**Hand-over note: aluminium profile machining centre**

The customer is a young company that supplies window systems to small fabricators. It needs a four-axis machine that mills, drills and taps aluminium bars, and wants the first ones working in users' shops soon. Local fitters must be able to repair it with stock parts. Plan for 60 a year.

**Work**
- Stock bars up to 6.5 m, or two shorter bars set up together. Travel along the bar: 7,720 mm, end to end within 9 s.
- Bars 15 to 300 mm wide and up to 220 mm high, worked from above and both long sides; up to 600 mm wide from above only.
- Cutting speed of 600 m/min with a 10 mm cutter, and a steady 300 N at its tip in any direction.
- Hole positions within 0.2 mm in any metre.
- Seven tools or more ready without anyone reaching in. Users own HSK-F63 holders, 130 mm from face to cutter tip, up to 5 kg each.

**Site**
- Floor space 12.5 x 4.5 m, back towards a wall, 3.0 m clear height. The slab takes 8.5 t in all.
- No single piece longer than 7 m can be brought in.
- Supply is 400 V three-phase at 63 A, and air at 7 bar.
- Aluminium chips get everywhere, and nobody will clean under the machine daily.

**Safety**
- One person loads from the front. Nobody may reach moving parts without stopping them; stop functions to ISO 13849-1, PL d.
- Nothing may drop if power, air or one drive part fails.

**Our side**
We are a steel fabrication and machining shop. We have no foundry patterns or press tools, and our longest milling machine covers 2.5 m at one setting.

The designer's answer:

**1. The bar lies still and the machine travels**

Feeding the bar past a fixed head needs about twice the travel, 2 x 7.72 = 15.4 m, and the floor gives 12.5 m. So a gantry runs along a fixed bed. It carries a saddle (Y), a ram (Z) and a swivelling head (A, about the bar's axis).

**2. A bed that comes through the door and lets chips fall**

The bed is about 9 m long, so it is split. The longer section, with its stub for the cabinet, is 6.12 m. Two splice plates with reamed dowels, and two M16 bolts through the joint legs, restore the alignment on site.

A mineral-cast bed would need a mould. Welded S355 tube needs none and leaves most of the middle open, with sloping plates for the chips.

Legs stand 1,090 mm apart under 100 x 200 x 16 top beams. With about 8 kN of gantry on each side (estimated), a beam sags 8,000 x 1,090³ / (48 x 210,000 x 3.6 x 10⁷) = 0.029 mm.

Our mill covers 2.5 m, so the rail seats are lengths of at most 2,280 mm. They are welded on, then milled with a 3 mm datum shoulder, shifting the section between settings. The match between settings is an accuracy risk.

**3. Nearly 8 m in 9 s**

A ball screw loses. Even at 80 mm diameter, its whirling limit over 8 m is 15.1 x 10⁷ x 75 / 8,000² = 177 rpm. That is 0.24 m/s with an 80 mm lead, where 0.86 is needed.

A module 2 rack with a 68 mm pinion, a 10:1 gearbox and a 3,000 rpm servo gives 1.07 m/s, limited to 1.05.
- Rated force: 9.5 x 10 x 0.95 / 0.034 = 2,650 N.
- Peak force: 7,900 N, or 269 N m at the pinion. The gearbox bears 280.

Two synchronised drives would avoid yaw but double the drive parts. I drive the rear side only and set the size 35 blocks 635 mm apart. If the mass is central, yaw loads the blocks sideways with 7,900 x 528 / 635 = 6.6 kN, shared by both rails once all blocks are screwed down. The rear rail locates the gantry; the front blocks have 1 mm of side room for setting.

**4. Reaching both sides of a wide bar**

A level spindle must work from front and rear, so Y travel is bar width plus twice the distance from pivot to tip. With the A axis 125 mm above the spindle nose and a 130 mm tool, that distance is 255 mm. Y travel of 845 mm then serves 330 mm of bar, with 5 mm over. A pivot at the spindle's middle would cost far more travel.

Z travel is 620 mm. The level spindle reaches the bar's underside, and at the top the nose stands 69 mm above a stored holder's face, clear of its 25 mm taper.

**5. One screw layout for Y and Z**

Both axes use a 32 x 20 ball screw between size 25 rails, with the same nut brackets and bearing housings. At 1 m/s the Y screw turns at 3,000 rpm; its limit is 15.1 x 10⁷ x 28 / 1,152² = 3,190.

A Z motor in line with its screw would rise to about 2.85 m. A toothed belt puts it beside the screw, so the cable chain becomes the highest point, at 2.68 m.

The ram and head weigh about 1,350 N (estimated), or 1,390 with a 5 kg tool. Cutting adds 300, making 1,690 N. The motor gives 6.4 x 0.87 x 2π / 0.020 = 1,750 N. That margin is thin, but it avoids a counterbalance. Two spring-applied rail brakes of 1,200 N each hold the ram if belt, power or air fails.

The ram is a 25 mm 6061 plate on two milled ribs. With the pivot at its lowest, 605 mm below the lower blocks, an upright tool's tip is 860 mm below them. Bending below the blocks, plate and ribs alone would let it move 300 x (860³ - 255³) / (3 x 70,000 x 4.5 x 10⁶) = 0.20 mm. Rails and cheeks must bring that down; twist under a lying spindle comes on top, to be tested.

**6. A head held from one side**

A fork round the spindle would put a second arm beside the cutter, where the clamps are. I use one 100:1 strain-wave unit with its own output bearing. It gives 2.4 x 100 x 0.7 = 168 N m. Cutting takes 300 x 0.255 = 77 N m, and the lying spindle about 29 x 9.81 x 0.14 = 40.

A bought 24,000 rpm motor spindle gives a 10 mm cutter 754 m/min.

**7. Tools travel with the gantry**

A rack at the bed's end could cost a run of 7.7 m each way per change. Eight acetal forks on a slide under the crossbeam move 630 mm to the spindle axis, behind a slatted shutter that keeps chips off the tapers.

**8. Eight clamps without eight motors**

Four clamps serve each zone. A pin on the gantry drags one at a time, and a spring-applied lock then holds it. Each 50 mm cylinder at 6 bar grips with 0.6 x 1,963 = 1,180 N. At an assumed friction of 0.2 on two faces, one clamp resists 470 N of lift.

While someone is inside the light barrier, 0.7 bar limits the grip to 137 N. Each bar support enters a pocket in the opposite jaw, so bars down to 12 mm can be held. The moving jaw is screwed to a slide bar in 25 mm steps, within the cylinder's 30 mm stroke.

**9. Stopping before anything lets go**

A two-channel safety relay brakes the axes under power, then removes torque and vents the air. The clamps keep a light grip at 0.7 bar, fed from ahead of the dump valve. Whether the check valve holds that grip if the shop's air fails is to be tested; the bars rest on their supports either way. Only a button outside the barrier resets the stop.

**Making, at 60 a year**
- Bed and gantry: sawn tube and laser-cut plate, welded; seats milled afterwards.
- Saddle, ram and carriage: routed from precision 6061 plate; milled pockets in the saddle locate blocks and nut brackets.
- Ram plate, cheeks and face plate: reamed together for their dowels and kept as a set. Swivel plate and spindle carrier likewise.
- Clamps: 6061 beams, hard anodised under the sliding bar; C45 jaws; acetal liners that spare the profile's finish.
- Hood and cabinet: laser-cut, folded sheet with clinch nuts, since thin sheet holds no thread. Hood windows are 5 mm polycarbonate.
- Bought: guides, screws, rack, servos, gearboxes, spindle, cylinders, chains and controls.

**Assembly and service**
1. Level and join the bed; fit rails, rack, hose chains and stops.
2. Build the clamps onto their blocks.
3. Set the gantry on its blocks and mesh the pinion through the slotted drive plate. The pinion's dowel is pressed in beforehand, so no press force reaches the gearbox.
4. Fit magazine, Y axis, ram and head.
5. Fit the hood's roof, which carries the Y chain; lay chains and cables; close the hood.
6. Add cabinet, fences and console; test the stops and cut a test bar.

A rear panel opens the hood for service. A jack screw tensions the belt, and the rack oiler's cartridge lasts a year.

**Check against the brief**
- Floor: met, 11.2 x 3.9 m; 11.8 m long with the cabinet door open.
- Height 2.68 m, longest piece 6.12 m, mass 7,400 kg: met as drawn; gates, rear guards and bar must stay within the 1,100 kg left.
- Travel 7,720 mm: met. End to end: about 7.6 s with 1.6 t moving (estimated), to be tested.
- Bar sizes: met with 130 mm tools, side work between clamps only. A level tool clears the front datum by just 2 mm, so longer tools can't approach from there.
- Cutting speed: met. 300 N: met on X, Y (4.8 x 0.9 x 2π / 0.020 = 1,360 N) and A; to be tested on Z, where 3% over an estimated weight must also cover seal friction. Tapping: not shown; the customer must name the largest thread, to set against the spindle's 4.4 N m.
- Tools: met, eight; holding 5 kg in a fork under full braking is to be tested.
- Hole accuracy: to be tested, but the ram's 0.20 mm would take it all. Its bending with rails and cheeks, and the match of the seats, must be worked out first. So must heat: per metre and kelvin, an aluminium bar outgrows the steel rack by 0.011 mm.
- Chips: to be tested; the hose troughs under the clamps will catch some, and need covers if they fill within days.
- Repair from stock: missed in part; ball screws, spindle and reamed sets must be ordered. The customer must stock spares of all three; a first set goes with the first delivery.
- Loading by one person: to be tested; bars are lifted 75 mm over the fixed jaws. We must ask the customer what the heaviest one weighs.
- First machines soon, then 60 a year: not shown; milling hours per bed and suppliers' delivery times are still to be added up.
- Supply: met; the breakers are 40 A for drives and 10 A for auxiliaries, 50 of the 63 A. Air is set to 6 bar.
- Nothing drops: met for ram, tools and work if power or air fails. Met for the gantry's 0.3 kg drag pin: air alone would let it fall, so a return spring in its cylinder holds up its 3 N with at least 10. The bar stops have pilot check valves; whether the magazine's shutter can fall from mid-swing without air must be worked out. Missed if the Z belt breaks: the ram falls until its brakes bite, how far is to be tested. A second belt, strong enough alone, must run beside it. Missed for the head, which can swing if its A drive breaks. A spring-applied brake must hold the head itself whenever A isn't turning, with more than 77 + 40 = 117 N m for cutter and lying spindle. It must also close if the head stops following its motor in mid-turn; how far it swings first is to be tested. Belt and brake can use up all of Z's 60 N in hand, so its motor must be sized again.
- PL d: to be validated. The barrier stands only about 0.5 m in front of the gantry's widest point, so stopping time is critical. Braking alone takes 1,600 x 1.05 / 7,900 = 0.21 s, in which a hand at 2 m/s comes 0.42 m. Missed for the cutter: it needs about 1.5 s to stop (estimated), in which someone at the 1.6 m/s of ISO 13855 comes 2.4 m. The barrier is 1.3 m from it and can gain 0.5 m up to the console and 0.6 m of free floor, which leaves nothing for response and reach. Gates wide enough for a 6.5 m bar must close the front, locked until gantry and spindle stand still.
- Access: missed at the back. A folded sheet panel on the left fence closes the 250 mm beside the cabinet. The back needs site panels too, and we must deliver them with the machine, as fixed guards. The hood passes 50 mm in front of the last fence post, so they must be closed sheet. Their height, and how much of the 0.6 m of free floor they get, must be worked out together with the front gates.

**Other trade-offs**
- The left X overrun is 70 mm. Braked at once from full speed, the gantry still brings 882 - 7,900 x 0.07 = 329 J to the end. Two polyurethane buffers, as at the right, bear 500 J, and about 20 ms of delay uses that up. So two shock absorbers of 680 J each stand at the left. If the drive pushes on over their 50 mm, they get the full 882 J and more: 882 + 7,900 x 0.05 = 1,277 J of their 1,360. Another 150 kg on the estimated mass would use that up, so the finished gantry's mass must be settled before release, and larger absorbers chosen if need be. At an assumed efficiency of 85% each then presses with 1,277 / 2 / (0.05 x 0.85) = 15,000 N, which puts 15,000 x 82 / 7,500 = 164 MPa into the rear mount's 50 x 30 mm root; its S355 yields at 345.
- Large changes of bar width mean re-screwing each moving jaw, and for the widest bars each fixed jaw too.
- The locating pockets have 0.04 mm of room, so some blocks and brackets will need hand fitting. That doesn't suit repair with stock parts and stays open: the pockets need more room, and one edge to push against.

The model that follows doesn't have the changes that are still open: Z's second belt and its motor, the head's brake, the front gates, the guards at the back and the roomier saddle pockets. I hold back its release for all of them.

design.py (build123d, millimetres) builds the pieces and their assembly, and ends with product, the parts list, where each made piece names the folder of its shop programs. Its other words: bodies: what moves as one, the first standing still; joins: how the copies of a body hold; joints: a tree, each at 0 in the pose drawn; stops: copies that meet at the end of a range; couples: gears, screws, belts and cables; cables: drawn only; order: each copy with the way it comes from, and how far; show: about six seconds of the product at work; stands: false if it is held, hung or bolted down; mounted: what a wall, door or bench holds; beside: lies by the product; yearly: how many are made in a year; spec: the ratings, loads, sizes and flows of such a product; drives: what moves each axis; tools: tool points with their payload; tolerances: datums, sizes and fits that matter, by piece. Part 1 of 6:

FILE: design.py
"""Frames: the bed's origin is on the floor under the first leg frame; the gantry's lies under the face of the crossbeam;
the saddle's under its middle; the ram's at the height of the A axis; the head's where A and the spindle cross."""
import itertools
import math
from collections import defaultdict
from contextlib import contextmanager
from dataclasses import dataclass, replace

from build123d import *


X, Y, Z = Vector(1, 0, 0), Vector(0, 1, 0), Vector(0, 0, 1)
CUT = Mode.SUBTRACT
SIDES = (-1, 1)

X_TRAVEL, Y_TRAVEL, Z_TRAVEL, A_RANGE = (-2010, 5710), (-280, 565), (-385, 235), (-90, 90)
GANTRY_X, SADDLE_Y, PIVOT_Z, SPINDLE_X = 2720, -105, 1275, 500

# ---- Bed. Tubes are (width, height, wall, corner radius)
LEG_PITCH, JOINT_PITCH, BED_HALF = 1090, 140, 500
LEGS = [k * LEG_PITCH for k in range(6)] + [(5 + k) * LEG_PITCH + JOINT_PITCH for k in range(4)]
TOP_TUBE, INNER_TUBE, CROSS_TUBE, LEG_TUBE = (100, 200, 16, 24), (150, 300, 16, 24), (100, 160, 12.5, 20), (100, 100, 12.5, 20)
TIE_TUBE, ARM_TUBE = (80, 80, 6, 12), (40, 60, 6, 10)
BED_START, BED_JOINT, BED_END = -50, LEGS[5] + JOINT_PITCH / 2, LEGS[-1] + 50
SECTIONS = {"long": (BED_START, BED_JOINT), "short": (BED_JOINT, BED_END)}
FOOT_PLATE, FOOT_HOLES, JOINT_FOOT_SHIFT = (200, 100, 20), (75, 24), 32
LEG_Z, BEAM_Z, BED_TOP, INNER_Z, INNER_TOP = 180, 500, 700, 330, 630
BEAM_Y, INNER_Y, TIE_Y, TIE_Z, BRACE_Z, JOINT_BOLT_Z = 450, 325, 440, 185, 410, 400
TIE_BAYS, LUGS_X, CHUTE_Y = (1, 3, 7), (2450, 6390, 8640), 342
SEAT_T, X_RAIL_Y, CLAMP_RAIL_Y, SEAT_HOLES_Y = 20, 460, 360, 322
SHOULDER_H, SEAT_CUT, LEAD_IN = 3, 2, 0.8  # datum edge of a rail, depth of a milled seat, chamfer of a bore
X_RAIL_Z, CLAMP_RAIL_Z = BED_TOP + SEAT_T, INNER_TOP + SEAT_T
X_RAIL_SPAN, CLAMP_RAIL_SPAN, RACK_SPAN = (-40, 8880), (960, 8880), (90, 8490)
RACK_Y, RACK_H, RACK_L, RACK_HOLE_PITCH, PINION_D = (506, 528), 24, 1120, 140, 68  # module 2 rack on the rear seat
X_SEAT_L, CLAMP_SEAT_L = {"long": 2 * RACK_L, "short": RACK_L - 30}, {"long": 2280, "short": 1080}
X_SEATS = [(BED_START + k * RACK_L, size) for k, size in ((0, "long"), (2, "long"), (4, "short"), (5, "long"), (7, "short"))]
CLAMP_SEATS = [(CLAMP_RAIL_SPAN[0] + k * CLAMP_SEAT_L["long"], size) for k, size in enumerate(("long", "long", "long", "short"))]
END_PLATE_T, STUB_PLATE_T, BUFFER_D, BUFFER_L, X_BUFFER_D, X_BUFFER_L, X_BUFFER_Z = 20, 12, 30, 20, 60, 60, 782
ABSORBER_D, ABSORBER_L, COLLAR, ABSORBER_X = 45, 140, (57, 10), (BED_START - 30, BED_START)  # shock absorbers at the left end of X, and their mounts
SPLICE, JOINT_BRACE = (360, 220, 16), 245  # plates across the joint of the inner beams, and the braces beside them
SLEEVE_D, SLEEVE_WALL = 25, 4  # in the legs at the joint
TROUGH_Y, TROUGH_Z, TROUGH_W, TROUGH_L = 715, 297, 170, 2860  # behind the bed
TROUGHS = ((-230, (0, 2)), (2640, (3, 5)), (5530, (6, 8)))  # where each begins, and the legs that carry it

# ---- Profile guides by size: rail width and height, block width, length and height, hole square, screw, hole pitch
GUIDE = {35: (34, 29, 70, 112, 55, 50, 8, 80), 25: (23, 22, 48, 84, 40, 35, 6, 60)}
BLOCK_THREAD, COVER_STRIP_T = {35: 12, 25: 8}, 0.3  # depth of the blocks' blind threads, as HGH35CA and HGH25CA

# ---- Clamps, stops and the work
CLAMPS_X = (1600, 2545, 3270, 4320, 5905, 6380, 7015, 7465)
CLAMP_L, CLAMP_W, CLAMP_Z = 815, 100, (745, 800)
CLAMP_FOOT_X, CLAMP_FOOT_W, CLAMP_FOOT_Z, LOCK_X, DRAG_AT = (-50, 140), 70, 690, 112, (75, -20)
SLIDE_W, SLIDE_T, SLIDE_Z, SLIDE_Y, SLIDE_PITCH = 40, 16, 784.5, (-325, 390), 25
DATUM_Y, BAR_W, BAR_H, BAR_Z = -128, 50, 100, 900  # a level tool clears a bar 330 wide by 2 in front and 3 behind
WIDE_DATUM_Y = -303  # where the fixed jaw stands for a bar 670 wide
JAW_W, JAW_T, JAW_TOP, JAW_SHOULDER, LINER_T, LINER_Z = 50, 35, 975, 855, 8, 828
JAW_TOE, JAW_NOTCH, JAW_SLOT_DEPTH = (52, 16), (52, 26), 6
SUPPORT_X, SUPPORT_L, SUPPORT_POCKET = (7.5, 24.5), 46, 26  # each support can enter the other jaw, so that bars from 12 wide are gripped
JAW_RANGE, JAW_STROKE, JAW_ROD_Z, JAW_CYLINDER_Y = (0, 28), 30, 712, (-185, -95)  # the shut jaw presses with stroke in hand
KEEPERS_Y, KEEPER_Z, KEEPER_LOW = (-272.5, 252.5), (730, CLAMP_Z[0] - 0.15), JAW_ROD_Z - 14
BARS = ((1250, 4695), (5730, 7690))
STOPS_X, STOP_STROKE, STOP_Z, STOP_T, STOP_AXIS = [a - 2 for a, b in BARS], 125, (730, 830), 12, -42
ZONE_ENDS, ZONE_END_L = (1285, 5600, 5765, 8410), 30  # the last keeps its clamp in reach of the drag pin
LANES_Y, LANE_PITCH, CLAMP_TROUGH_W, CLAMP_TROUGH_L, HOSES_Y = 140, 31, 136, 1380, 190  # a lane for each clamp's hose chain
CLAMP_TROUGHS = [(start + k * CLAMP_TROUGH_L, side) for start, side in ((-20, -1), (2750, -1), (2750, 1), (5540, 1)) for k in range(2)]  # where each begins, and its side

# ---- Gantry
FOOT_X, FOOT_Z, X_BLOCKS = (-630, 135), (773, 798), (-560, 75)
FOOT_INNER, FRONT_FOOT_Y, REAR_FOOT_Y = 422, -600, 680
RIB_Y, RIB_T, TOE_H, TIES_X, TIE_H = 462, 12, 250, (-160, -40), 350  # webs over both rails, from the columns out to the blocks
COLUMN_TUBE, CROSSBEAM_TUBE = (200, 150, 12.5, 25), (150, 300, 12.5, 25)  # walls
COLUMNS_Y, CROSSBEAM_Y, CROSSBEAM_Z, BEAM_END_T = (-505, 575), (-640, 715), (1480, 1780), 15
ROOF_ARMS_Y, ROOF_ARM_L = (-500, 580), 610
X_DRIVE_AT, X_DRIVE_T, X_GEARBOX_L, X_RATIO = (-400, RACK_Y[1] + PINION_D / 2), 15, 120, 10
GEARBOX_PILOT_D, OUTPUT_FLANGE, OILER_X = 80, (63, 50, 31.5), -250  # flange ISO 9409-1-50-7-M6: outside, bolt circle, recess
DRAG_X, DRAG_STROKE = -100, 85
STRUT_X, STRUT_START, STRUT_PLATE_T = 30, 600, 8  # carries the hood's rear wall

# ---- The two screw axes share one layout: w off the member that bears the rails, u along the screw, v across
AXIS_GAP, RAIL_V, PAD_W, PAD_H, SCREW_W, LEAD = 90, 100, 40, 50, 46, 20
SCREW_D, JOURNAL_D, DRIVE_END_D, BEARING_D, BEARING_B = 32, 25, 20, 52, 15  # 7205 and 6205 bearings
NUT_D, NUT_L, NUT_BRACKET_V, HOUSING_V, HOUSING_W, FLOAT_T = 50, 58, 50, 60, 80, 25
Y_SCREW_Z, Y_SHOULDER, Y_THREAD_L, Y_END_L, Y_RAIL_SPAN, Y_BLOCKS, Y_NUT = 1630, 602, 1215, 85, (-630, 705), 175, -165
Z_SHOULDER, Z_THREAD_L, Z_END_L, Z_RAIL_SPAN, Z_BLOCKS, Z_NUT, Z_BRAKE = 955, 850, 115, (-80, 990), (1495, 1815), 1679, 1720
SADDLE_X, SADDLE_T, SADDLE_HALF, SADDLE_Z = (90, 120), 35, 220, (1430, 1875)  # x: the seats milled into its two faces

# ---- Ram and head; heights are above the A axis
RAM_X, RAM_HALF, RAM_Z, CHEEK_T = (210, 235), 120, (-90, 1015), 20
FACE_X, FACE_TOP, CHEEK_TOP, TOP_X, TOP_T = (345, 365), 250, 880, (90, 480), 20
DUCT_HALF, DUCT_Z, GUARD_H, GUARD_HALF, HOSE_AT, SIDE_HOSE_AT = 85, (390, 1013), 50, 62, (280, 570), (-40, 660)
PULLEY_D, BELT_W, Z_MOTOR_X, PULLEY_Z = 81.5, 20, 416, 1038  # HTD 8M, 32 teeth, belt 760 long
MOTOR_SLIDE_T, BELT_SETTING = 10, (-7, 4)  # the Z motor slides in to take the belt and out to tension it
A_RATIO, A_CASE_D, A_FLANGE_D, A_PILOT_D = 100, 138, 80, 70  # size 32 strain-wave unit
SWIVEL_X, CARRIER_HALF, CARRIER_Z, NOSE_D = (-95, -75), 80, (-90, 20), 100
NOSE_Z, SPINDLE_W, SPINDLE_TAIL, TOOL_L, CUTTER_L = -125, 140, 325, 130, 65
HSK_FLANGE, HSK_TAPER, HSK_GROOVE = (63, 26), (38, 35.5, 25), (55, 18, 3.75)  # HSK-F63, DIN 69893-6; the 60 degree groove: root, middle, width at the root
GROOVE_SLOPE = math.tan(math.radians(30))

# ---- Servomotors: square, length, pilot, bolt circle, screw, shaft, shaft length
X_MOTOR, Y_MOTOR, Z_MOTOR, A_MOTOR = (130, 270, 110, 130, 8, 24, 50), (110, 225, 95, 115, 8, 19, 40), (110, 260, 95, 115, 8, 20, 55), (80, 150, 70, 90, 6, 19, 38)
MOTOR_FLANGE = 12
KEYS = {19: (6, 6, 3.5, 2.8), 20: (6, 6, 3.5, 2.8), 24: (8, 7, 4, 3.3)}  # DIN 6885 by shaft: width, height, depth in shaft and in hub

# ---- Magazine and its slatted shutter
POCKETS_Y, POCKET_X, MAGAZINE_STROKE = [-290 + 80 * k for k in range(8)], -130, 630
SHELF_X, SHELF_Z, MAGAZINE_RAIL_Y, MAGAZINE_BLOCKS_X, RODLESS_Y = (-852, -30), (1222, 1242), 375, (-795, -705), 328
CARRIAGE_X, CARRIAGE_Z, LEDGE_X, LEDGE_Z, MAGAZINE_SETTING = (-840, -175), (1280, 1320), -215, 1295, 3
FORK_T, FORK_NOSE, FORK_PRELOAD, EMPTY_POCKET = 6, 1, 0.15, 3
SHUTTER_Z, SHUTTER_HALF, SHUTTER_END_T, SHUTTER_OPEN = 1310, 415, 5, 90
SLAT_W, SLAT_T, SLATS, SLAT_LINE, SLAT_LOW, SLAT_BEND = 24, 8, 12, 111, -115, (35, 60, 76)

# ---- Hood, in the gantry's frame
SKIN, ROOF_T, PANE_T, CURTAIN_T = 2.5, 3, 5, 2
HOOD_LEFT, HOOD_SEAM, HOOD_RIGHT, HOOD_FRONT, HOOD_REAR, HOOD_Z = -860, -220, 650, -740, 970, (785, 1795)
FRONT_CHAMFER, REAR_CHAMFER, LEFT_Y, TUNNEL_Z, TUNNEL_Y, LAP = (-560, -805), (510, -620), (-445, 495), 1165, (-560, 600), 40
FRONT_WINDOW, SIDE_WINDOW, PANE_LAP = ((20, 525), (860, 1690)), ((-620, 830), (1260, 1690)), 25
ROOF_OPENING, SERVICE_OPENING = ((60, 625), (-700, 765)), ((20, 540), (930, 1650))
LOUVRES = ((412, 1282), (253, 1282), (111, 1297), (-39, 1359), (-188, 1258))
BAY_X, BAY_FRONT, BAY_Z, BAY_T, BAY_CHAMFER, BAY_HINGES = (-758, -255), -1090, (965, 1340), 4, (-1000, -630), (1053, 1290)
BAY_HANDLE_AT, BAY_HANDLE_L = (-370, 1075), 100
Y_CHAIN_X, Y_CHAIN_BEND, Z_CHAIN_Y, Z_CHAIN_BEND = -310, (-323, 1970, 120), 210, (232, 2280, 259)  # centre and radius of each loop

# ---- The axes' whole ways, from buffer to buffer: X has 70 and 285 of overrun, Y 15 and Z 10 at each end
X_RANGE = (BED_START + X_BUFFER_L - FOOT_X[0] - GANTRY_X, BED_END - X_BUFFER_L - FOOT_X[1] - GANTRY_X)
Y_RANGE = (CROSSBEAM_Y[0] + BUFFER_L + SADDLE_HALF - SADDLE_Y, CROSSBEAM_Y[1] - BUFFER_L - SADDLE_HALF - SADDLE_Y)
Z_RANGE = (SADDLE_Z[1] + BUFFER_L - RAM_Z[1] - PIVOT_Z, Z_NUT - NUT_L / 2 - BUFFER_L - (Z_SHOULDER - Z_THREAD_L + 5) - PIVOT_Z)
assert all(way[0] < travel[0] and travel[1] < way[1] for way, travel in ((X_RANGE, X_TRAVEL), (Y_RANGE, Y_TRAVEL), (Z_RANGE, Z_TRAVEL)))

# ---- Cabinet, console, fences, pedals
CABINET_AT, CABINET_D, CABINET_HALF, PLINTH_H, CABINET_H, DOOR_D = (-600, 60), 475, 400, 150, 2030, 35
COOLER = (140, (-215, 185), (355, 1865))
CONSOLE_AT, BASE_HALF, BASE_Y, BASE_H, BASE_R = (-222, -2440), 240, (-380, 215), 88, 800
POST_W, POST_D, POST_Z, TRAY_HALF, TRAY_D, TRAY_Z = 56, 60, (22, 1365), 345, 270, (875, 940)
PANEL_AT, PANEL_TILT, PANEL_HALF, PANEL_H, PANEL_D = (0, -95, 1322), 15, 200, 305, 35
FENCE_TUBE, FENCE_H, MESH_Z, CLIPS_Z = (60, 60, 3, 6), 1900, (190, 1885), (240, 1260)
POST_HOLES_Z = [CLIPS_Z[0] + 510 * k for k in range(4)]
FENCES = ((-700, (-1655, -620)), (9850, (-1655, -450, 1050)))
PEDALS = ((2600, -800), (5960, -790))

BUSH_D, SMALL_BUSH_D = 34, 13  # holes for cable bushes

S235, S355, DC01, C45 = "mild steel S235", "structural steel S355", "steel DC01", "steel C45"
AL6061, AL6063, POM = "aluminium 6061-T6", "aluminium 6063-T6", "acetal (POM)"
BED_GREY, HOOD_GREY, WHITE, CABINET_GREY = "#4f5b6c paint", "#56596a paint", "#ececee paint", "#bdbcc3 paint"
ORANGE, BLACK, BLACKENED = "#f87808 paint", "#1c1c1f plastic", "blackened steel"


# ================================================================ features

def span(half):
    return -half, half


def grid(xs, ys, zs):
    return [Vector(p) for p in itertools.product(*(v if isinstance(v, (list, tuple)) else [v] for v in (xs, ys, zs)))]


def ring(diameter, count, centre, axis, start=45):
    plane = Plane(centre, z_dir=axis, x_dir=Y if axis == X else X)
    turns = [math.radians(start + 360 * k / count) for k in range(count)]
    return [plane.from_local_coords((diameter / 2 * math.cos(t), diameter / 2 * math.sin(t))) for t in turns]


def frame(origin, x_dir, z_dir):
    return Plane(origin, x_dir=x_dir, z_dir=z_dir).location


def turned(place, way):
    return Plane(place).from_local_coords(way) - place.position


def across(axis, at):
    """The sketch plane square to an axis. Its coordinates are y, z across X; x, z across Y; x, y across Z."""
    return Plane.YZ.offset(at) if axis == X else Plane.XZ.offset(-at) if axis == Y else Plane.XY.offset(at)


def outline(plane, corners):
    """A sketch through corners (u, v), or (u, v, radius) where they are rounded."""
    with BuildSketch() as sketch:
        Polygon(*(c[:2] for c in corners), align=None)
        for radius in {c[2] for c in corners if len(c) > 2 and c[2]}:
            spots = [c[:2] for c in corners if len(c) > 2 and c[2] == radius]
            fillet([v for v in sketch.vertices() if any(math.dist((v.X, v.Y), s) < 0.001 for s in spots)], radius)
    return plane * sketch.sketch


def prism(axis, ends, corners, mode=Mode.ADD):
    extrude(outline(across(axis, ends[0]), corners), ends[1] - ends[0], dir=axis, mode=mode)


def plate(axis, ends, us, vs, radius=0, mode=Mode.ADD):
    prism(axis, ends, [(us[0], vs[0], radius), (us[1], vs[0], radius), (us[1], vs[1], radius), (us[0], vs[1], radius)], mode)


def block(xs, ys, zs, mode=Mode.ADD):
    with Locations((min(xs), min(ys), min(zs))):
        Box(*(max(v) - min(v) for v in (xs, ys, zs)), align=Align.MIN, mode=mode)


def rounds(diameter, starts, way, length, mode=Mode.ADD):
    with Locations(*(Plane(p, z_dir=way) for p in (starts if isinstance(starts, list) else [starts]))):
        Cylinder(diameter / 2, length, align=(Align.CENTER, Align.CENTER, Align.MIN), mode=mode)


def lead_in(diameter, mouth, way):
    """The chamfer of a bore that begins at `mouth` and runs along `way`."""
    with Locations(Plane(mouth, z_dir=way)):
        Cone(diameter / 2 + LEAD_IN, diameter / 2, LEAD_IN, align=(Align.CENTER, Align.CENTER, Align.MIN), mode=CUT)


def lathed(axis, profile, mode=Mode.ADD):
    """A body of revolution about an axis through the origin, from (diameter, place along the axis)."""
    plane = Plane((0, 0, 0), x_dir=Y if axis == X else X, z_dir=(Y if axis == X else X).cross(axis))
    revolve(outline(plane, [(d / 2, along) for d, along in profile]), Axis((0, 0, 0), axis), mode=mode)


def tube(axis, length, section):
    width, height, wall, radius = section
    with BuildSketch(across(axis, 0)) as sketch:
        RectangleRounded(width, height, radius)
        RectangleRounded(width - 2 * wall, height - 2 * wall, radius - wall, mode=CUT)
    extrude(sketch.sketch, length, dir=axis)


def key(axis, shaft, ends, mode=Mode.ADD):
    """A parallel key, or its seat, on the +x side of a shaft that lies along Y or Z."""
    width, height, sunk, _ = KEYS[shaft]
    with BuildSketch(across(X, shaft / 2 - sunk)) as sketch:
        with Locations((middle(ends), 0) if axis == Y else (0, middle(ends))):
            SlotOverall(length_of(ends), width, rotation=0 if axis == Y else 90)
    extrude(sketch.sketch, height, dir=X, mode=mode)


def key_top(shaft):
    _, height, sunk, _ = KEYS[shaft]
    return shaft / 2 - sunk + height


def keyway(shaft):
    """How far a hub's keyway reaches from the axis, and to each side."""
    return (0, shaft / 2 + KEYS[shaft][3]), span(KEYS[shaft][0] / 2)


def strip(line, t, radius):
    """The section of a sheet t thick whose middle follows the line, bent with that inner radius."""
    points = [Vector(*p[:2]) for p in line]
    ways = [(b - a).normalized() for a, b in zip(points, points[1:])]
    sides = []
    for side in (1, -1):
        sides.append([])
        for k, p in enumerate(points):
            before, after = ways[max(k - 1, 0)], ways[min(k, len(ways) - 1)]
            corner, turn = p + Z.cross(before + after) * (side * t / 2 / (1 + before.dot(after))), before.cross(after).Z
            inner = line[k][2] if len(line[k]) > 2 else radius
            sides[-1].append((corner.X, corner.Y, 0 if abs(turn) < 0.001 else inner if turn * side > 0 else inner + t))
    return sides[0] + sides[1][::-1]


def folded(axis, ends, line, t, radius=None):
    prism(axis, ends, strip(line, t, radius or t))


def lip(start, end, out, up, height, t):
    """A flange along a plate's edge (given at mid-thickness); its outer face stands 2 t beyond that edge."""
    start, end = Vector(start), Vector(end)
    section = outline(Plane(start, x_dir=out, z_dir=out.cross(up)), strip([(-1, 0), (1.5 * t, 0), (1.5 * t, height)], t, t))
    extrude(section, (end - start).length, dir=(end - start).normalized())


def pan(axis, at, us, vs, depth, t, sides="uUvV"):
    """A plate whose outer face lies at `at`, with flanges that reach `depth` along the axis; us, vs are outside sizes."""
    way, plane = math.copysign(1, depth), across(axis, at + math.copysign(t / 2, depth))
    u0, u1, v0, v1 = (end + 2 * t * inward * (side in sides) for end, inward, side in zip((*us, *vs), (1, -1, 1, -1), "uUvV"))
    plate(axis, (at, at + way * t), (u0, u1), (v0, v1))
    edges = {"u": ((u0, v0 + t), (u0, v1 - t), -plane.x_dir), "U": ((u1, v0 + t), (u1, v1 - t), plane.x_dir),
             "v": ((u0 + t, v0), (u1 - t, v0), -plane.y_dir), "V": ((u0 + t, v1), (u1 - t, v1), plane.y_dir)}
    for a, b, out in (edges[side] for side in sides):
        lip(plane.from_local_coords(a), plane.from_local_coords(b), out, axis * way, abs(depth) - t / 2, t)


# ================================================================ screws and their holes
# Screws on the gantry and the clamps go in with medium threadlocker. Sheet is not tapped: it has clinch nuts or flush studs.

PITCH = {3: 0.5, 4: 0.7, 5: 0.8, 6: 1, 8: 1.25, 10: 1.5, 12: 1.75, 16: 2, 20: 2.5}
TAP_DRILL = {3: 2.5, 4: 3.3, 5: 4.2, 6: 5, 8: 6.8, 10: 8.5, 12: 10.2, 16: 14, 20: 17.5}
CLEARANCE = {3: 3.4, 4: 4.5, 5: 5.5, 6: 6.6, 8: 9, 10: 11, 12: 13.5, 16: 17.5}
COUNTERBORE = {4: 8.5, 5: 9.5, 6: 11, 8: 15, 10: 18}
CAP, BUTTON, SET, STUD, DOWEL = "ISO4762", "ISO7380", "ISO4026", "STUD", "ISO2338"
WASHER = {5: (5.3, 10, 1), 8: (8.4, 16, 1.6)}  # ISO 7089
CLINCH = {5: (6.4, 8.7, 2), 6: (8.7, 11, 4)}  # a clinch nut's shank, body and height


@dataclass
class Screws:
    """Screws of one size: their heads bear at `at`, their shanks point along `way` and reach the thread after `grip`. Dowels begin at `at`."""
    d: int
    length: int
    grip: float
    way: Vector
    at: list
    kind: str = CAP

    def moved(self, *places):
        return replace(self, way=turned(places[0], self.way), at=[Plane(place).from_local_coords(p) for place in places for p in self.at])

    def within(self, low, high):
        return replace(self, at=[p for p in self.at if low < p.X < high])

    def down(self, depth):
        return [p + self.way * depth for p in self.at]

    @property
    def threaded(self):
        return math.ceil(self.length - self.grip + 1.5 * PITCH[self.d])


def clear(*patterns, sunk=0):
    for screws in patterns:
        rounds(CLEARANCE[screws.d], screws.at, screws.way, screws.grip, CUT)
        if sunk:
            rounds(COUNTERBORE[screws.d], screws.at, -screws.way, sunk, CUT)


def tap(*patterns, through=0):
    for screws in (s for s in patterns if s.at):
        rounds(screws.d, screws.down(screws.grip), screws.way, through or screws.threaded, CUT)
        if not through:
            rounds(TAP_DRILL[screws.d], screws.down(screws.grip), screws.way, screws.threaded + math.ceil(2 * PITCH[screws.d]), CUT)


def ream(*patterns):
    """Dowel holes H7, a little longer than their pins; where one is blind it ends in the drill's point."""
    for pins in (p for p in patterns if p.at):
        rounds(pins.d, pins.down(-2), pins.way, pins.length + 4, CUT)
        with Locations(*(Plane(p, z_dir=way) for depth, way in ((-2, -pins.way), (pins.length + 2, pins.way)) for p in pins.down(depth))):
            Cone(pins.d / 2, 0.2, 0.3 * pins.d - 0.1, align=(Align.CENTER, Align.CENTER, Align.MIN), mode=CUT)


def clinch_holes(t, *patterns):
    for screws in patterns:
        rounds(CLINCH[screws.d][0], screws.down(screws.grip), screws.way, t, CUT)


def stud_holes(t, *patterns):
    for studs in patterns:
        rounds(studs.d, studs.at, studs.way, t, CUT)


def thread(d, start, end, male=False, pitch=None):
    return {"male": male, "d": d, "pitch": pitch or PITCH[d], "from": tuple(start), "to": tuple(end)}


def threads(*patterns, depth=0):
    return [thread(s.d, p, p + s.way * (depth or s.threaded)) for s in patterns for p in s.down(s.grip)]


def rail_holes(ends, pitch):
    return [ends[0] + pitch / 2 + k * pitch for k in range(int((ends[1] - ends[0] - 10) / pitch + 0.5))]


def rail_screws(size, length, ends, packing=0):
    """A screw in every hole of a rail."""
    *_, d, pitch = GUIDE[size]
    grip = {35: 17, 25: 13}[size]
    return Screws(d, length, grip + packing, -Z, grid(rail_holes(ends, pitch), 0, grip))


def block_screws(size, length, grip):
    """In a guide block's frame: it runs along x, and the rail's foot lies at z = 0."""
    *_, height, square, d, _ = GUIDE[size]
    return Screws(d, length, grip, -Z, grid(span(square / 2), span(square / 2), height + grip))


def motor_screws(motor, length):
    return Screws(motor[4], length, MOTOR_FLANGE, Z, ring(motor[3], 4, (0, 0, -MOTOR_FLANGE), Z))


PIECES = {}


def name_of(maker):
    words = maker.__name__.removeprefix("make_").replace("_", " ")
    return words[0].upper() + words[1:]


def made(material, finish, **more):
    def listed(maker):
        PIECES[name_of(maker)] = {"folder": maker.__name__.removeprefix("make_"), "material": material, "finish": finish, **more}
        return maker
    return listed


def bought(what, finish, kg, material="steel", **more):
    def listed(maker):
        PIECES[name_of(maker)] = {"bought": what, "finish": finish, "material": material, "grams": round(kg * 1000, 1), **more}
        return maker
    return listed


def sawn(axis, length, section):
    with BuildPart() as piece:
        tube(axis, length, section)
    return piece.part


def length_of(ends):
    return ends[1] - ends[0]


def middle(ends):
    return (ends[0] + ends[1]) / 2


def widened(ends, by):
    return ends[0] - by, ends[1] + by


# ================================================================ guides, buffers and cable chains (bought)

GUIDE_35, GUIDE_25 = (f"profile rail guide size {size}, sealed ball blocks with oil reservoirs for 10,000 km" for size in (35, 25))


def rail_section(size, play=0):
    half, height = GUIDE[size][0] / 2 + play, GUIDE[size][1]
    side = [(half, 0), (half, 0.4 * height), (half - 2.5, 0.5 * height), (half - 2.5, 0.65 * height), (half, 0.75 * height), (half, height - 1.5), (half - 1.5, height + play)]
    return side + [(-u, v) for u, v in side[::-1]]


def guide_rail(size, ends, screws, covered=False):
    width, height, *_ = GUIDE[size]
    with BuildPart() as rail:
        prism(X, ends, rail_section(size))
        if covered:
            block(ends, span(width), (height - COVER_STRIP_T, height), CUT)
        clear(screws, sunk=15)
    return rail.part


def cover_strip(size, ends):
    width, height, *_ = GUIDE[size]
    with BuildPart() as cover:  # keeps chips out of the rail's holes
        block(ends, span(width / 2 - 1.5), (height - COVER_STRIP_T, height))
    return cover.part


def guide_block(size):
    _, _, width, length, height, *_ = GUIDE[size]
    with BuildPart() as carriage:
        block(span(0.36 * length), span(width / 2), (7, height))
        plate(X, span(length / 2), span(width / 2 - 1), (7, height - 2), 3)
        prism(X, span(length), rail_section(size, 0.05), CUT)
        tap(block_screws(size, 0, 0), through=BLOCK_THREAD[size])
    return carriage.part


X_RAIL_SCREWS = rail_screws(35, 35, X_RAIL_SPAN)
X_RAIL_SCREWS.at = [p for p in X_RAIL_SCREWS.at if p.X != BED_JOINT]  # two lengths of rail butt there
CLAMP_RAIL_SCREWS = rail_screws(25, 30, CLAMP_RAIL_SPAN)
RACK_SCREWS = Screws(6, 35, 17, -Z, grid(rail_holes(RACK_SPAN, RACK_HOLE_PITCH), RACK_Y[0] + 9, 17))  # above the rear seat's face
RACK_PINS = Screws(6, 35, RACK_H, -Z, grid(rail_holes((BED_START, RACK_SPAN[1]), RACK_L / 2), RACK_Y[0] + 9, RACK_H), DOWEL)
RACK_SET = f"rack and pinion set, module 2, helical, hardened and ground: drilled racks {RACK_L} long, 68 mm flange pinion"


@bought(GUIDE_35, "steel", 56)
def make_X_rail():
    return guide_rail(35, X_RAIL_SPAN, X_RAIL_SCREWS, covered=True)  # butted lengths drawn as one, like the clamps' rails


@bought(GUIDE_35, "steel", 1.45, threads=threads(block_screws(35, 0, 0), depth=BLOCK_THREAD[35]))
def make_X_block():
    return guide_block(35)


@bought(GUIDE_25, "steel", 25.5)
def make_clamp_rail():
    return guide_rail(25, CLAMP_RAIL_SPAN, CLAMP_RAIL_SCREWS, covered=True)


@bought("self-adhesive cover strip 0.3 for a size 35 rail", "steel", 0.65, "stainless spring steel 301", flexible=True)
def make_X_rail_strip():
    return cover_strip(35, X_RAIL_SPAN)


@bought("self-adhesive cover strip 0.3 for a size 25 rail", "steel", 0.38, "stainless spring steel 301", flexible=True)
def make_clamp_rail_strip():
    return cover_strip(25, CLAMP_RAIL_SPAN)


@bought(GUIDE_25, "steel", 0.5, threads=threads(block_screws(25, 0, 0), depth=BLOCK_THREAD[25]))
def make_guide_block():
    return guide_block(25)


@bought(RACK_SET, BLACKENED, 33)
def make_rack():
    with BuildPart() as rack:  # butted segments drawn as one bar up to the pitch line
        block(RACK_SPAN, RACK_Y, (0, RACK_H))
        clear(RACK_SCREWS, sunk=8)
        ream(RACK_PINS)
    return rack.part


def stud(at, way, d=8, length=12):
    """The stud of a buffer that stands at `at` and is screwed in along `way`."""
    return Screws(d, length, 0, way, [Vector(at)])


def x_stud(at, way):
    return stud(at, way, 10, END_PLATE_T - 2)


def bumper(diameter, length, screw):
    with BuildPart() as buffer:
        lathed(Z, [(0, -screw.length), (screw.d, -screw.length), (screw.d, 0), (diameter, 0), (diameter, length - 3), (diameter - 6, length), (0, length)])
    return buffer.part


@bought("rubber buffer 30 x 20 with M8 stud", "black rubber", 0.035, "rubber", threads=[thread(8, (0, 0, 0), (0, 0, -12), male=True)])
def make_buffer():
    return bumper(BUFFER_D, BUFFER_L, stud((0, 0, 0), -Z))


@bought("cellular polyurethane buffer 60 x 60 with M10 stud, 250 J", "black rubber", 0.2, "TPU", threads=[thread(10, (0, 0, 0), (0, 0, 2 - END_PLATE_T), male=True)])
def make_X_buffer():
    return bumper(X_BUFFER_D, X_BUFFER_L, x_stud((0, 0, 0), -Z))  # two stop the gantry if it overruns at the right


ABSORBER = "industrial shock absorber M45 x 1.5, stroke 50, 680 J, with stop collar and lock nut"


@bought(ABSORBER, BLACKENED, 1.4, threads=[thread(ABSORBER_D, (0, 0, -COLLAR[1]), (0, 0, -ABSORBER_L), male=True, pitch=1.5)])
def make_X_absorber():
    (collar, t), rod = COLLAR, X_BUFFER_L - 10
    with BuildPart() as absorber:  # two stand at the left, where the overrun is short; origin on the mount's inner face
        lathed(Z, [(0, -ABSORBER_L), (ABSORBER_D, -ABSORBER_L), (ABSORBER_D, -t), (collar, -t), (collar, 0), (14, 0), (14, rod), (30, rod), (30, X_BUFFER_L), (0, X_BUFFER_L)])
    return absorber.part


@bought(ABSORBER, BLACKENED, 0.1, threads=[thread(ABSORBER_D, (0, 0, -length_of(ABSORBER_X) - 10), (0, 0, -length_of(ABSORBER_X)), pitch=1.5)])
def make_absorber_nut():
    back = -length_of(ABSORBER_X)
    with BuildPart() as nut:
        lathed(Z, [(ABSORBER_D, back - 10), (COLLAR[0], back - 10), (COLLAR[0], back), (ABSORBER_D, back)])
    return nut.part


def run(start, end, pitch):
    count = round(math.dist(start, end) / pitch)
    return [(start[0] + (end[0] - start[0]) * k / count, start[1] + (end[1] - start[1]) * k / count) for k in range(count + 1)]


def loop(centre, radius, start, end, count):
    turns = [math.radians(start + (end - start) * k / count) for k in range(count + 1)]
    return [(centre[0] + radius * math.cos(t), centre[1] + radius * math.sin(t)) for t in turns]


def chain_links(axis, at, width, height, pins, close=0.5, barred=SIDES, band=7):
    """The links of a cable chain between pins: two side bands, notched where the links meet, and two cross bars on each link."""
    inner, outer, bars = [], [], []
    for a, b in zip(pins, pins[1:]):
        a, b = Vector(a), Vector(b)
        way, up, half = (b - a).normalized(), Z.cross((b - a).normalized()), (b - a).length / 2
        spot = lambda along, off: tuple((a + b) / 2 + way * along + up * off)[:2]
        for edge, side in ((inner, 1), (outer, -1)):
            edge += [spot(9 - half, side * height / 2), spot(half - 9, side * height / 2), spot(half, side * (height / 2 - 8))]
        bars += [[spot(along * close * half, side * (height / 2 - off)) for along, off in ((-1, 1.5), (1, 1.5), (1, 5.5), (-1, 5.5))] for side in barred]
    solid = lambda corners, start, depth: Solid.extrude(across(axis, start) * Face(Wire.make_polygon(corners)), axis * depth)
    bands = [solid(inner + outer[::-1], start, band) for start in (at - width / 2, at + width / 2 - band)]
    add(bands[0].fuse(bands[1], *(solid(bar, at - width / 2 + band, width - 2 * band) for bar in bars)))


# The X chain is fixed at the middle of its moving pin's way, so that its two runs are together half of that way and a spare link
X_CHAIN_PIN, X_CHAIN_R, X_CHAIN_PITCH, X_CHAIN_FLOOR, HANGER_T = -785, 140, 160, TROUGH_Z + ROOF_T, 6
X_CHAIN_FIXED, X_CHAIN_RUNS = round(GANTRY_X + X_CHAIN_PIN + middle(X_RANGE), -1), round(length_of(X_RANGE) / 2 + X_CHAIN_PITCH, -1)
X_CHAIN_BEND = ((X_CHAIN_FIXED - GANTRY_X + X_CHAIN_PIN - X_CHAIN_RUNS) / 2, X_CHAIN_FLOOR + 84 + X_CHAIN_R, X_CHAIN_R)
X_CHAIN = f"cable chain 150 x 50, radius {X_CHAIN_R}, {X_CHAIN_RUNS + math.pi * X_CHAIN_R:,.0f} long, polyamide, with end brackets"
X_CHAIN_TOP, TROUGH_HOLE_X = X_CHAIN_BEND[1] + X_CHAIN_R + 27, (X_CHAIN_FIXED + 170, X_CHAIN_FIXED + 290)
X_CHAIN_FOOT = Screws(6, 16, 6, -Z, grid(X_CHAIN_FIXED + 30, (TROUGH_Y - 58, TROUGH_Y + 58), X_CHAIN_FLOOR + 6))
TROUGH_NUTS = (ROOF_T, X_CHAIN_FOOT.moved(Pos(-TROUGHS[1][0], -TROUGH_Y, -TROUGH_Z)))  # the sheet, and the screws that hold in it
X_CHAIN_HEAD = Screws(6, 12, 6, Z, grid(X_CHAIN_PIN + 25, (TROUGH_Y - 58, TROUGH_Y + 58), X_CHAIN_TOP - 6))
HANGER_SCREWS = Screws(8, 25, HANGER_T, Z, grid(X_CHAIN_PIN + 100, (TROUGH_Y - 50, TROUGH_Y + 50), FOOT_Z[0] - HANGER_T))


@bought(X_CHAIN, BLACK, 7.7, "PA6")
def make_X_chain_run():
    with BuildPart() as chain:
        block((X_CHAIN_FIXED - 30, X_CHAIN_FIXED + 50), widened((TROUGH_Y, TROUGH_Y), 74), (X_CHAIN_FLOOR, X_CHAIN_FLOOR + 6))
        clear(X_CHAIN_FOOT)
        chain_links(Y, TROUGH_Y, 150, 50, run((GANTRY_X + X_CHAIN_BEND[0], X_CHAIN_FLOOR + 25), (X_CHAIN_FIXED, X_CHAIN_FLOOR + 25), X_CHAIN_PITCH), barred=[-1])
    return chain.part


@bought(X_CHAIN, BLACK, 4, "PA6")
def make_X_chain_loop():
    x, z, radius = X_CHAIN_BEND
    with BuildPart() as chain:
        block((X_CHAIN_PIN - 25, X_CHAIN_PIN + 45), widened((TROUGH_Y, TROUGH_Y), 74), (X_CHAIN_TOP - 6, X_CHAIN_TOP))
        clear(X_CHAIN_HEAD)
        chain_links(Y, TROUGH_Y, 150, 50, loop((x, z), radius, 270, 90, 5) + run((x, z + radius), (X_CHAIN_PIN, z + radius), X_CHAIN_PITCH)[1:])
    return chain.part


@made(S235, HOOD_GREY)
def make_chain_hanger():
    top, low, web = FOOT_Z[0] - HANGER_T / 2, X_CHAIN_TOP + HANGER_T / 2, X_CHAIN_PIN + 63
    with BuildPart() as hanger:  # takes the X chain's moving end under the rear foot
        folded(Y, widened((TROUGH_Y, TROUGH_Y), 75), [(web + 67, top), (web, top), (web, low), (X_CHAIN_PIN - 25, low)], HANGER_T)
        clear(HANGER_SCREWS)
        tap(X_CHAIN_HEAD, through=HANGER_T)
    return hanger.part


# Each clamp has a hose chain of its own, in its own lane; x is measured from the clamp as it stands. The runs are together 2,965
# long: the first clamp of a zone can go 2,870 past its chain's fixed end, the last 2,805 short of it
CLAMP_CHAIN_PIN, CLAMP_CHAIN_FIXED, CLAMP_CHAIN_W, CLAMP_CHAIN_H, DRIVER_T = -35, 370, 28, 22, 4
CLAMP_CHAIN_FLOOR = BRACE_Z + LEG_TUBE[1] / 2 + SKIN
CLAMP_CHAIN_LOW, CLAMP_CHAIN_BEND = CLAMP_CHAIN_FLOOR + CLAMP_CHAIN_H / 2, (-1315, CLAMP_CHAIN_FLOOR + 82, 45)
CLAMP_CHAIN_TOP = CLAMP_CHAIN_BEND[1] + CLAMP_CHAIN_BEND[2] + CLAMP_CHAIN_H / 2
LANES = [LANE_PITCH * (k - 1.5) for k in range(4)]
CLAMP_CHAINS_AT = [Pos(x, SIDES[k // len(LANES)] * LANES_Y + LANES[k % len(LANES)], 0) for k, x in enumerate(CLAMPS_X)]
CLAMP_CHAIN_FOOT = Screws(5, 12, 3 + SKIN, -Z, grid((CLAMP_CHAIN_FIXED + 12, CLAMP_CHAIN_FIXED + 28), 0, CLAMP_CHAIN_FLOOR + 3), BUTTON)
CLAMP_CHAIN_HEAD = Screws(4, 12, DRIVER_T, X, grid(-CLAMP_W / 2 - DRIVER_T, span(7), CLAMP_CHAIN_TOP + 13))
HOSE_SLOT = (CLAMP_CHAIN_FIXED + 42, CLAMP_CHAIN_FIXED + 82)
CLAMP_CHAIN = "cable chain 28 x 22, radius 45, 3,110 long, polyamide, with end brackets"


@bought(CLAMP_CHAIN, BLACK, 0.5, "PA6")
def make_clamp_chain():
    with BuildPart() as chain:
        block((CLAMP_CHAIN_FIXED - 20, CLAMP_CHAIN_FIXED + 36), span(CLAMP_CHAIN_W / 2 - 1), (CLAMP_CHAIN_FLOOR, CLAMP_CHAIN_FLOOR + 3))
        clear(CLAMP_CHAIN_FOOT)
        chain_links(Y, 0, CLAMP_CHAIN_W, CLAMP_CHAIN_H, run((CLAMP_CHAIN_BEND[0], CLAMP_CHAIN_LOW), (CLAMP_CHAIN_FIXED, CLAMP_CHAIN_LOW), 120), barred=[-1], band=4)
    return chain.part


@bought(CLAMP_CHAIN, BLACK, 0.45, "PA6", threads=threads(CLAMP_CHAIN_HEAD))
def make_clamp_chain_loop():
    x, z, radius = CLAMP_CHAIN_BEND
    with BuildPart() as chain:
        block((-CLAMP_W / 2, CLAMP_CHAIN_PIN + 10), span(CLAMP_CHAIN_W / 2 - 1), (CLAMP_CHAIN_TOP - 4, CLAMP_CHAIN_TOP + 21))
        tap(CLAMP_CHAIN_HEAD)
        chain_links(Y, 0, CLAMP_CHAIN_W, CLAMP_CHAIN_H, loop((x, z), radius, 270, 90, 4) + run((x, z + radius), (CLAMP_CHAIN_PIN, z + radius), 120)[1:], band=4)
    return chain.part


# ================================================================ bed

def levelling_screws(ears):
    return Screws(20, 25, 5, -Z, [Vector(ear * FOOT_HOLES[0], ear * FOOT_HOLES[1], 25) for ear in ears], SET)


def foot_with(ears):
    length, width, thickness = FOOT_PLATE
    with BuildPart() as base:  # each free ear has a levelling screw and a hole for an M16 anchor
        plate(Z, (0, thickness), span(length / 2), span(width / 2), 10)
        rounds(22, [Vector(p.X, -p.Y, 0) for p in levelling_screws(ears).at], Z, thickness, CUT)
        tap(levelling_screws(ears), through=thickness)
    return base.part


@made(S355, BED_GREY)
def make_foot_plate():
    return foot_with(SIDES)


@made(S355, BED_GREY)
def make_joint_foot():
    return foot_with([1])


@made(S355, BED_GREY)
def make_cross_tube():
    return sawn(Y, 2 * BED_HALF, CROSS_TUBE)


@made(S355, BED_GREY)
def make_leg():
    return sawn(Z, BEAM_Z - LEG_Z, LEG_TUBE)


@made(S355, BED_GREY)
def make_joint_leg():
    with BuildPart() as leg:
        tube(Z, BEAM_Z - LEG_Z, LEG_TUBE)
        rounds(SLEEVE_D, (-LEG_TUBE[0] / 2, 0, JOINT_BOLT_Z - LEG_Z), X, LEG_TUBE[0], CUT)
    return leg.part


@made(S355, BED_GREY)
def make_joint_sleeve():
    with BuildPart() as sleeve:  # keeps the bolt from crushing the leg
        rounds(SLEEVE_D, (-LEG_TUBE[0] / 2, 0, 0), X, LEG_TUBE[0])
        rounds(SLEEVE_D - 2 * SLEEVE_WALL, (-LEG_TUBE[0] / 2, 0, 0), X, LEG_TUBE[0], CUT)
    return sleeve.part


@made(C45, BLACKENED)
def make_joint_spacer():
    gap = JOINT_PITCH - LEG_TUBE[0]
    with BuildPart() as spacer:
        lathed(Z, [(CLEARANCE[16], 0), (48, 0), (48, gap - 1), (46, gap), (CLEARANCE[16], gap)])
    return spacer.part


@made(S355, BED_GREY)
def make_top_beam_long():
    return sawn(X, length_of(SECTIONS["long"]), TOP_TUBE)


@made(S355, BED_GREY)
def make_top_beam_short():
    return sawn(X, length_of(SECTIONS["short"]), TOP_TUBE)


STUB_X, LUG_T = CABINET_AT[0] + STUB_PLATE_T, 1
CABINET_SCREWS = Screws(10, 16, SKIN, X, grid(CABINET_AT[0] - SKIN, 428, (535, 665)))
BED_EARTH = Screws(6, 16, SKIN + LUG_T, X, grid(CABINET_AT[0] - SKIN - LUG_T, 428, 590))


@made(S355, BED_GREY)
def make_beam_stub():
    return sawn(X, BED_START - STUB_X, TOP_TUBE)  # carries the rear beam on to the cabinet


@made(S355, BED_GREY)
def make_stub_plate():
    with BuildPart() as end:  # the cabinet is bolted to it, so that its open door can't tip it
        plate(X, (CABINET_AT[0], STUB_X), widened((BEAM_Y, BEAM_Y), TOP_TUBE[0] / 2), (BEAM_Z, BED_TOP), 15)
        tap(CABINET_SCREWS, BED_EARTH, through=STUB_PLATE_T)
    return end.part


@made(S355, BED_GREY)
def make_buffer_post():
    with BuildPart() as post:
        prism(X, ABSORBER_X, [(426, BED_TOP), (476, BED_TOP), (498, 745), (498, 825, 12), (422, 825, 12), (422, 745)])
        absorber_seat(1)
    return post.part


@made(S355, BED_GREY)
def make_absorber_plate():
    with BuildPart() as mount:  # on the end of the front beam
        prism(X, ABSORBER_X, [(-BED_HALF, 620), (-400, 620), (-400, 825, 12), (-BED_HALF, 825, 12)])
        absorber_seat(-1)
    return mount.part


def absorber_seat(side):
    """The bore for a shock absorber, with a recess for its collar."""
    at = (BED_START, side * X_RAIL_Y, X_BUFFER_Z)
    rounds(ABSORBER_D + 1, at, -X, length_of(ABSORBER_X), CUT)
    rounds(COLLAR[0] + 1, at, -X, COLLAR[1], CUT)


# In the frame of the rear inner beam's axis at the joint; the front beam is the same piece turned over
SPLICE_Y, INNER_AXIS_Z = -INNER_TUBE[0] / 2 - SPLICE[2], (INNER_Z + INNER_TOP) / 2
SPLICE_SCREWS = Screws(16, 35, SPLICE[2], Y, grid((-145, -45, 45, 145), SPLICE_Y, span(80)))
SPLICE_PINS = Screws(12, 30, SPLICE[2], Y, grid(span(95), SPLICE_Y, span(50)), DOWEL)


def at_joint(section, pattern):
    """Those of the splice's screws or pins that go into one section's beam, in that beam's frame."""
    start, end = SECTIONS[section]
    return pattern.moved(Pos(BED_JOINT - start, 0, 0)).within(0, end - start)


def inner_beam(section):
    with BuildPart() as beam:
        tube(X, length_of(SECTIONS[section]), INNER_TUBE)
        tap(at_joint(section, SPLICE_SCREWS), through=INNER_TUBE[2])
        ream(replace(at_joint(section, SPLICE_PINS), length=SPLICE[2] + INNER_TUBE[2]))
    return beam.part


@made(S355, BED_GREY)
def make_inner_beam_long():
    return inner_beam("long")


@made(S355, BED_GREY)
def make_inner_beam_short():
    return inner_beam("short")


@made(S355, BED_GREY)
def make_splice_plate():
    length, height, t = SPLICE
    with BuildPart() as splice:  # its dowels are reamed with the sections levelled, and find that place again on site
        plate(Y, (SPLICE_Y, SPLICE_Y + t), span(length / 2), span(height / 2), 10)
        clear(SPLICE_SCREWS)
        ream(SPLICE_PINS)
    return splice.part


BRACE_HALF = INNER_Y - INNER_TUBE[0] / 2


@made(S355, BED_GREY)
def make_brace():
    return sawn(Y, 2 * BRACE_HALF, LEG_TUBE)


@made(S235, BED_GREY)
def make_clamp_trough():
    half, low = (CLAMP_TROUGH_W - SKIN) / 2, CLAMP_CHAIN_FLOOR - SKIN
    with BuildPart() as trough:  # it has the holes for all eight chains; those that stay free drain it
        folded(X, (0, CLAMP_TROUGH_L), [(-half, low + 30), (-half, low + SKIN / 2), (half, low + SKIN / 2), (half, low + 30)], SKIN)
        for (start, side), chain in itertools.product(CLAMP_TROUGHS, CLAMP_CHAINS_AT):
            x, y = chain.position.X - start, chain.position.Y - side * LANES_Y
            if 0 < x + CLAMP_CHAIN_FIXED < CLAMP_TROUGH_L and abs(y) < half:
                clear(CLAMP_CHAIN_FOOT.moved(Pos(x, y, 0)))
                plate(Z, (low, low + SKIN), [x + end for end in HOSE_SLOT], (y - 10.5, y + 10.5), 4, CUT)
    return trough.part


@made(S355, BED_GREY)
def make_fork_tie():
    return sawn(X, LEG_PITCH - LEG_TUBE[0], TIE_TUBE)


STOP_BASE_SCREWS = Screws(8, 35, 20, -Z, grid((STOP_AXIS - 40, STOP_AXIS + 40), span(SEAT_HOLES_Y), CLAMP_RAIL_Z + 20))
ZONE_END_SCREWS = Screws(8, 70, 55, -Z, grid(0, 0, 55))
FRONT_SEAT_Y, REAR_SEAT_Y, CLAMP_SEAT_Y = (-BED_HALF, -415), (415, 524), (310, 390)
X_RAIL_EDGE, CLAMP_RAIL_EDGE = X_RAIL_Y + GUIDE[35][0] / 2, CLAMP_RAIL_Y + GUIDE[25][0] / 2


def seat(length, ys, shoulder, *patterns):
    """A flat that is milled, drilled and tapped after welding and stress relief; a shoulder is left as the datum edge. Its face lies at z = 0."""
    with BuildPart() as flat:
        block((0, length), ys, (-SEAT_T, 0))
        block((0, length), shoulder, (0, SHOULDER_H))
        tap(*(screws.within(10, length - 10) for screws in patterns if screws.kind != DOWEL), through=SEAT_T)
        ream(*(pins.within(10, length - 10) for pins in patterns if pins.kind == DOWEL))
    return flat.part

def on_x_seat(pattern, y=0):
    """All lengths of seat have the holes of the second one."""
    return pattern.moved(Pos(-X_SEATS[1][0], y, 0))


def front_seat(size):
    return seat(X_SEAT_L[size], FRONT_SEAT_Y, (FRONT_SEAT_Y[0], -X_RAIL_EDGE), on_x_seat(X_RAIL_SCREWS, -X_RAIL_Y))


def rear_seat(size):
    return seat(X_SEAT_L[size], REAR_SEAT_Y, (X_RAIL_EDGE, RACK_Y[0]), on_x_seat(X_RAIL_SCREWS, X_RAIL_Y), on_x_seat(RACK_SCREWS), on_x_seat(RACK_PINS))


def clamp_seat(size):
    """Turned end for end it serves at the front, so it has the holes for stops and zone ends from both ends."""
    length, taken = CLAMP_SEAT_L[size], [*ZONE_ENDS, *(x + p.X for x in STOPS_X for p in STOP_BASE_SCREWS.at)]
    xs = {x - start for start, kind in CLAMP_SEATS for x in taken if kind == size and 0 < x - start < length}
    fittings = replace(ZONE_END_SCREWS, at=grid(sorted(xs | {length - x for x in xs}), SEAT_HOLES_Y, ZONE_END_SCREWS.grip))
    return seat(length, CLAMP_SEAT_Y, (CLAMP_RAIL_EDGE, CLAMP_SEAT_Y[1]), CLAMP_RAIL_SCREWS.moved(Pos(-CLAMP_RAIL_SPAN[0], CLAMP_RAIL_Y, 0)), fittings)


@made(S355, BED_GREY)
def make_front_seat_long():
    return front_seat("long")


@made(S355, BED_GREY)
def make_front_seat_short():
    return front_seat("short")


@made(S355, BED_GREY)
def make_rear_seat_long():
    return rear_seat("long")


@made(S355, BED_GREY)
def make_rear_seat_short():
    return rear_seat("short")


@made(S355, BED_GREY)
def make_clamp_seat_long():
    return clamp_seat("long")


@made(S355, BED_GREY)
def make_clamp_seat_short():
    return clamp_seat("short")


@made(S235, BED_GREY)
def make_chip_plate():
    t, flange, slope = 8, 32, 135
    with BuildPart() as chute:
        folded(X, span(LEG_PITCH / 2 - 5), [(-flange, -t / 2), (0, -t / 2), (slope, -t / 2 - slope)], t)
    return chute.part


@made(S235, BED_GREY)
def make_lashing_lug():
    t, width, depth, height = 6, 70, 90, 165
    with BuildPart() as lug:
        folded(Z, (-height, 0), [(width, t / 2), (t / 2, t / 2), (t / 2, depth)], t)
        rounds(26, grid(width / 2 + 5, 0, (-35, -130)), Y, t, CUT)
    return lug.part


@made(S235, WHITE)
def make_bay_panel():
    with BuildPart() as panel:
        folded(X, (0, LEG_PITCH - LEG_TUBE[0]), [(40, 226.5), (0, 226.5), (0, BEAM_Z - 2)], 3)
    return panel.part


@made(S355, BED_GREY)
def make_end_plate():
    with BuildPart() as end:  # the same plate serves on both beams: one of its two holes puts the buffer over the rail
        prism(X, (-END_PLATE_T, 0), [(-50, 620), (50, 620), (50, 812, 12), (-50, 812, 12)])
        tap(*(x_stud((0, side * (X_RAIL_Y - BEAM_Y), X_BUFFER_Z), -X) for side in SIDES), through=END_PLATE_T)
    return end.part


@made(S235, BED_GREY)
def make_end_cover():
    with BuildPart() as cover:
        folded(Y, span(BED_HALF), [(1.5, 720), (1.5, 768.5), (128.5, 768.5), (128.5, 735)], 3)
    return cover.part


@made(S355, BED_GREY)
def make_trough_arm():
    return sawn(Y, TROUGH_Y + TROUGH_W / 2 - BED_HALF, ARM_TUBE)


@made(S235, BED_GREY)
def make_chain_trough():
    half, t = (TROUGH_W - ROOF_T) / 2, ROOF_T
    with BuildPart() as trough:
        folded(X, (0, TROUGH_L), [(-half, 80), (-half, t / 2), (half, t / 2), (half, 80)], t)
        plate(Z, (0, t), [x - TROUGHS[1][0] for x in TROUGH_HOLE_X], span(half - 10), 8, CUT)
        clinch_holes(*TROUGH_NUTS)
    return trough.part


# ================================================================ clamps and stops

FIXED_JAW_Y, MOVING_JAW_Y = DATUM_Y - LINER_T, DATUM_Y + BAR_W + LINER_T
SLIDE_TOP, LAND_X = SLIDE_Z + SLIDE_T, 37
FOOT_BLOCK_SCREWS = block_screws(25, 40, 33)
LOCK_SCREWS = Screws(6, 40, 33, -Z, grid(LOCK_X, span(17.5), GUIDE[25][4] + 33))
BEAM_SCREWS = Screws(8, 60, 45, -Z, grid(span(LAND_X), span(CLAMP_RAIL_Y), CLAMP_Z[0] + 45))
FIXED_JAW_SCREWS = Screws(8, 70, JAW_SHOULDER - CLAMP_Z[1], -Z, grid(span(LAND_X), -JAW_T / 2, JAW_SHOULDER))
FIXED_JAW_PINS = Screws(6, 16, 8, -Z, grid(span(LAND_X), -6.5, CLAMP_Z[1] + 8), DOWEL)  # they give the Y datum, for narrow and for wide bars
DRIVER_SCREWS = Screws(5, 12, DRIVER_T, X, grid(-CLAMP_W / 2 - DRIVER_T, span(40), CLAMP_Z[0] + 14))
MOVING_JAW_SCREWS = Screws(8, 30, JAW_TOE[1], -Z, grid(0, (15, 15 + SLIDE_PITCH), SLIDE_TOP + JAW_TOE[1]))
SUPPORT_SCREWS = Screws(6, 55, 28 + LINER_T, Y, grid(-middle(SUPPORT_X), -28, (845, 885)))
KEEPER_SCREWS = Screws(8, 70, SLIDE_Z - KEEPER_Z[0], Z, grid(0, span(SLIDE_PITCH / 2), KEEPER_Z[0]))
ROD_SCREW = Screws(8, 25, 12, Y, grid(0, 25, JAW_ROD_Z))
JAW_CYLINDER_SCREWS = Screws(6, 70, 58, Z, [Vector(side * 26, y, CLAMP_Z[0] - 58) for side, y in zip(SIDES, widened(JAW_CYLINDER_Y, -10))])
FIXED_JAW, MOVING_JAW = Pos(0, FIXED_JAW_Y, 0), Pos(0, MOVING_JAW_Y, 0) * Rot(0, 0, 180)
BEAM_PINS = FIXED_JAW_PINS.moved(FIXED_JAW, FIXED_JAW * Pos(0, WIDE_DATUM_Y - DATUM_Y, 0))
PIN_SLOTS, PIN_SLOT_L, PIN_SLOT_W, PIN_SLOT_DEPTH = BEAM_PINS.within(0, CLAMP_W).at, 8, 6.03, 10  # each seat's second dowel stands in a slot, so that any jaw fits
TICKS, TICK_L, TICK_W, TICK_DEPTH = grid(CLAMP_W / 2 + 1, [DATUM_Y + 20 * k for k in range(-9, 24)], CLAMP_Z[1]), 6, 1.5, 0.3  # the scale, read from the fixed jaw
JAW_CYLINDER = "double-acting pneumatic block cylinder, bore 50, stroke 30"
